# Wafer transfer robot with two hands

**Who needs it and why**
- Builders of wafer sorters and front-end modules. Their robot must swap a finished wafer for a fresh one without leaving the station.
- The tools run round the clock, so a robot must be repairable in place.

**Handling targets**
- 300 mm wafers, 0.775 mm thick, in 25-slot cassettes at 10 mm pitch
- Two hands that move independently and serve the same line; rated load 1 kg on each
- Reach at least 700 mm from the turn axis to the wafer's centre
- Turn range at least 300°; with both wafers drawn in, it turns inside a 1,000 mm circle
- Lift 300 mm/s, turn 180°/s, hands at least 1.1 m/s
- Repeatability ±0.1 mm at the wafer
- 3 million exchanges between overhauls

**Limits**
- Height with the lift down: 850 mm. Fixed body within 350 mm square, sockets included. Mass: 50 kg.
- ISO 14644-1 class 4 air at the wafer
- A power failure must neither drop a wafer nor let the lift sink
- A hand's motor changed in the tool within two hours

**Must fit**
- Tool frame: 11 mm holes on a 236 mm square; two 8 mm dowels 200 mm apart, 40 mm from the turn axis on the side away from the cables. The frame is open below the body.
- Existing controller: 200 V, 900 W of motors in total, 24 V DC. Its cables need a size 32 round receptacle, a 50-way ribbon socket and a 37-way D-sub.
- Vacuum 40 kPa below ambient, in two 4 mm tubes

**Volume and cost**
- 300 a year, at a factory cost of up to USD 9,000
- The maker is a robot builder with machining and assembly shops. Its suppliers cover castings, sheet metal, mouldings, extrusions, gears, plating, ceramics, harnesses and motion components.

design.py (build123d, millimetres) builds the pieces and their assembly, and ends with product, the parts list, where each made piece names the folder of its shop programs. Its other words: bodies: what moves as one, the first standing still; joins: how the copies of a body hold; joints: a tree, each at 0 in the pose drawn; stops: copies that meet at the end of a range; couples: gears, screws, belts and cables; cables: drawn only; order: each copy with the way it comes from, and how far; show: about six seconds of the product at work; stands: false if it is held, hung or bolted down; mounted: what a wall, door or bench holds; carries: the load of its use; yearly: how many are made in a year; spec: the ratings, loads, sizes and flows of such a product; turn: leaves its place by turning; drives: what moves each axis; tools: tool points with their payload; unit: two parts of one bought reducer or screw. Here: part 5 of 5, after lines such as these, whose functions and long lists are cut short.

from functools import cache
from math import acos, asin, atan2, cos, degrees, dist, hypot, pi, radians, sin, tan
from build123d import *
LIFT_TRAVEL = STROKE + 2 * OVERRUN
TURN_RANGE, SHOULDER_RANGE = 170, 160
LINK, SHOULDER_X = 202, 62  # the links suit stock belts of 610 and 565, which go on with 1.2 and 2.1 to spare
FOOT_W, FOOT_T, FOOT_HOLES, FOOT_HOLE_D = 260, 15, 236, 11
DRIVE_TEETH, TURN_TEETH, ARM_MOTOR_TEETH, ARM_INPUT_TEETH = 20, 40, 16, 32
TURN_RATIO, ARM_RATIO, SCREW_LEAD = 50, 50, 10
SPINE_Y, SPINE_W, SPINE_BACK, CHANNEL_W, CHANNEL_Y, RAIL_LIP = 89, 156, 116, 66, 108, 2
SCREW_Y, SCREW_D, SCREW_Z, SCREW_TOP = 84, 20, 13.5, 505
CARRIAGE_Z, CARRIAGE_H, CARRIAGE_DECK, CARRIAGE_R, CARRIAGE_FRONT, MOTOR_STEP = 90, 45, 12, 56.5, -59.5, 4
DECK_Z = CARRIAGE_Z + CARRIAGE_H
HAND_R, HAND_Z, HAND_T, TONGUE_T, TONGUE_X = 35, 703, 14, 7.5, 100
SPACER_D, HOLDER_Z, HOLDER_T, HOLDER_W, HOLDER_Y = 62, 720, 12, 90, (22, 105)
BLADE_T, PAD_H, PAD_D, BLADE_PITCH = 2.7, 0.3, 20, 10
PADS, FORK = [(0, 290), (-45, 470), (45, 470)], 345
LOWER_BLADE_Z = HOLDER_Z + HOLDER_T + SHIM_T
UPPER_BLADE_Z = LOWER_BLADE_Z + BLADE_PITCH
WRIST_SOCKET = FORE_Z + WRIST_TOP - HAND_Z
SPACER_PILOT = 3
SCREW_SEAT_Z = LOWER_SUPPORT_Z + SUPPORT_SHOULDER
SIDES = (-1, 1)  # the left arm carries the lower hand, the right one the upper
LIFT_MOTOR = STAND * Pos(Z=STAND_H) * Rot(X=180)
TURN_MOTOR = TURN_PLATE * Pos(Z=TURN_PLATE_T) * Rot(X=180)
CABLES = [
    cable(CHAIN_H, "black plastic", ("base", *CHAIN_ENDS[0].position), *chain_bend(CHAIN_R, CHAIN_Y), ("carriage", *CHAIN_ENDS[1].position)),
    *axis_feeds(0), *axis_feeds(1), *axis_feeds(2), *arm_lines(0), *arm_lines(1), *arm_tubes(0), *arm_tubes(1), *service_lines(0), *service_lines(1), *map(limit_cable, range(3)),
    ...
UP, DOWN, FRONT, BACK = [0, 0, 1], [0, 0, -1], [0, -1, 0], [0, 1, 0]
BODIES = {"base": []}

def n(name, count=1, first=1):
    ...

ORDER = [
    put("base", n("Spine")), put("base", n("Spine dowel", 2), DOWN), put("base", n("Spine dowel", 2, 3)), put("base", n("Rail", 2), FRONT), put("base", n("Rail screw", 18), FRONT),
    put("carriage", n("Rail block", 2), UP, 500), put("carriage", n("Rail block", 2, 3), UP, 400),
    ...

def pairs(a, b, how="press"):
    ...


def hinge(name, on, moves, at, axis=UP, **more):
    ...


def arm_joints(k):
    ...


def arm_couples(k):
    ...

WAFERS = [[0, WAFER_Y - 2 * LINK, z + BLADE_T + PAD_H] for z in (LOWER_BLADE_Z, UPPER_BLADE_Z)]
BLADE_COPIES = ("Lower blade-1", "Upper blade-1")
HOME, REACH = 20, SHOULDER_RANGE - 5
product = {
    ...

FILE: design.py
    "bodies": BODIES,
    "joins": [
        *pairs(n("Spine dowel", 4), n("Spine")), *pairs(n("Cheek dowel", 4), n("Carriage")), *pairs(n("Bracket dowel", 2), n("Bracket post")), *pairs(n("Blade dowel", 4), ["Holder-1", "Bar-1"]),
        *pairs(n("Support dowel", 2), n("Lower support")), *pairs(n("Stop block dowel", 2), n("Carriage")), ["Turn stop pin-1", "Stop block-1", "press"],
        *pairs(n("Origin mark", 3), n("Column foot") + n("Shoulder hub", 2)), *pairs(n("Column dowel", 2), n("Column foot") + n("Column")),
        *pairs(n("Head stop pin", 4) + n("Shaft dowel", 4), n("Head")), *pairs(n("Shaft dowel", 4, 5), n("Elbow cap", 2)), *pairs(n("Link dowel", 4), n("Shoulder hub", 2) + n("Elbow cap", 2)),
        *pairs(n("Wrist dowel", 2), n("Wrist shaft", 2)), *pairs(n("Spacer dowel") + n("Hand dowel"), n("Wrist shaft", 2)), ["Cell clip-1", "Encoder cell-1", "clamp"],
        *pairs(n("End bearing inner"), n("Ball screw")), *pairs(n("Hub bearing inner", 2), n("Shoulder shaft", 2)), *pairs(n("Idler bearing", 16), n("Eccentric", 8)),
        *pairs(n("Carriage power socket", 2) + n("Carriage signal socket", 2), n("Connector panel"), "snap"),
        *pairs(["Holder strip-1", "Hand strip-1", "Bar strip-1", "Bezel-1"], ["Holder-1", "Hand plate-1", "Bar-1", "Front shell-1"], "glue"),
    ],
    "joints": [
        {"name": "lift", "type": "slide", "on": "base", "moves": "carriage", "at": [0, SPINE_Y, CARRIAGE_Z], "axis": UP, "range": [0, LIFT_TRAVEL]},
        hinge("turn", "carriage", "turn", (0, 0, DECK_Z), range=[-TURN_RANGE, TURN_RANGE]),
        hinge("screw", "base", "screw", (0, SCREW_Y, SCREW_SEAT_Z)), hinge("lift rotor", "base", "lift rotor", LIFT_MOTOR.position),
        hinge("turn input", "carriage", "turn input", (0, 0, DECK_Z)), hinge("turn rotor", "carriage", "turn rotor", TURN_MOTOR.position),
        *arm_joints(0), *arm_joints(1),
    ],
    "stops": [{"joint": "lift", "at": 0, "between": ["Cheek-1", "Lift bumper-1"]}, {"joint": "lift", "at": LIFT_TRAVEL, "between": ["Cheek-1", "Lift bumper-5"]}],
    "couples": [
        {"follows": "screw", "drive": "lift", "ratio": -360 / SCREW_LEAD, "between": ["Ball screw-1", "Ball nut-1"], "unit": True},
        {"follows": "lift rotor", "drive": "screw", "ratio": 1, "between": ["Drive pulley-1", "Drive pulley-2"], "belt": "Lift belt-1"},
        {"follows": "turn input", "drive": "turn", "ratio": -TURN_RATIO, "between": ["Turn wave generator-1", "Turn flexspline output-1"], "unit": True},
        {"follows": "turn rotor", "drive": "turn input", "ratio": TURN_TEETH / DRIVE_TEETH, "between": ["Drive pulley-3", "Turn pulley-1"], "belt": "Turn belt-1"},
        *arm_couples(0), *arm_couples(1),
    ],
    # An arm's motor gives 0.48 N m at 3000 a minute. Its sealed reducer's drag takes 0.2 of that through the 2:1 belt, and the rest gives 23 N m at the shoulder.
    # The controller holds a hand to 3.5 m/s2, which asks 5 N m of its shoulder with the rated load, and 0.3 of its motor.
    # It trips a shoulder or the turn axis at 10 N m, give or take 3, above what it reckons for inertia and drag, and turns only in creep while an arm is out.
    # A blocked blade, 62 beside its wrist, then pulls the lower belt with 440 N at most and the forearm's with 200; their teeth are good for 600 and 330
    "drives": [
        {"joint": "lift", "by": ["Lift motor-1", "Lift rotor-1"], "rated": 700, "peak": 2100, "speed": 300, "brake": True},
        {"joint": "turn", "by": ["Turn motor-1", "Turn rotor-1"], "rated": 39, "peak": 98, "speed": 180},
        *({"joint": side + " shoulder", "by": [f"Arm motor-{k}", f"Arm rotor-{k}"], "rated": 22, "peak": 44, "speed": 180} for k, side in ((1, "left"), (2, "right"))),
    ],
    "tools": [{"on": blade, "at": at, "payload_kg": 1} for blade, at in zip(BLADE_COPIES, WAFERS)],
    "cables": CABLES,
    "order": ORDER,
    "show": [
        {"move": {"lift": 200, "turn": -60, "left shoulder": HOME, "right shoulder": HOME}, "seconds": 1},
        {"move": {"left shoulder": REACH}, "seconds": 0.9}, {"move": {"lift": 210}, "seconds": 0.3}, {"move": {"left shoulder": HOME}, "seconds": 0.9},
        {"move": {"lift": 60, "turn": 110}, "seconds": 1.1},
        {"move": {"right shoulder": REACH}, "seconds": 0.9}, {"move": {"lift": 50}, "seconds": 0.3}, {"move": {"right shoulder": HOME}, "seconds": 0.9},
    ],
    "stands": False,
    "mounted": ["Foot-1"],
    "carries": [{"on": [blade], "newtons": 10} for blade in BLADE_COPIES],  # the rated load on each blade
    "spec": {
        "grams": 45000,
        "volts": 200, "watts": 900, "mates": [["Foot-1", f"holes {FOOT_HOLES}"]],
        "flows": [{"of": "air", "bar": 0.4, "in": [0, PADS[0][1] - 2 * LINK, z + BLADE_T - 0.5], "out": [s * SHOULDER_X, -2 * LINK, end - 5], "bore": 1.2}
                  for s, z, end in zip(SIDES, (LOWER_BLADE_Z, UPPER_BLADE_Z), (HOLDER_Z + SPACER_PILOT, HAND_Z + WRIST_SOCKET))],  # suction from a pad to the hand's fitting: the 0.4 bar are below the room's pressure
    },
}
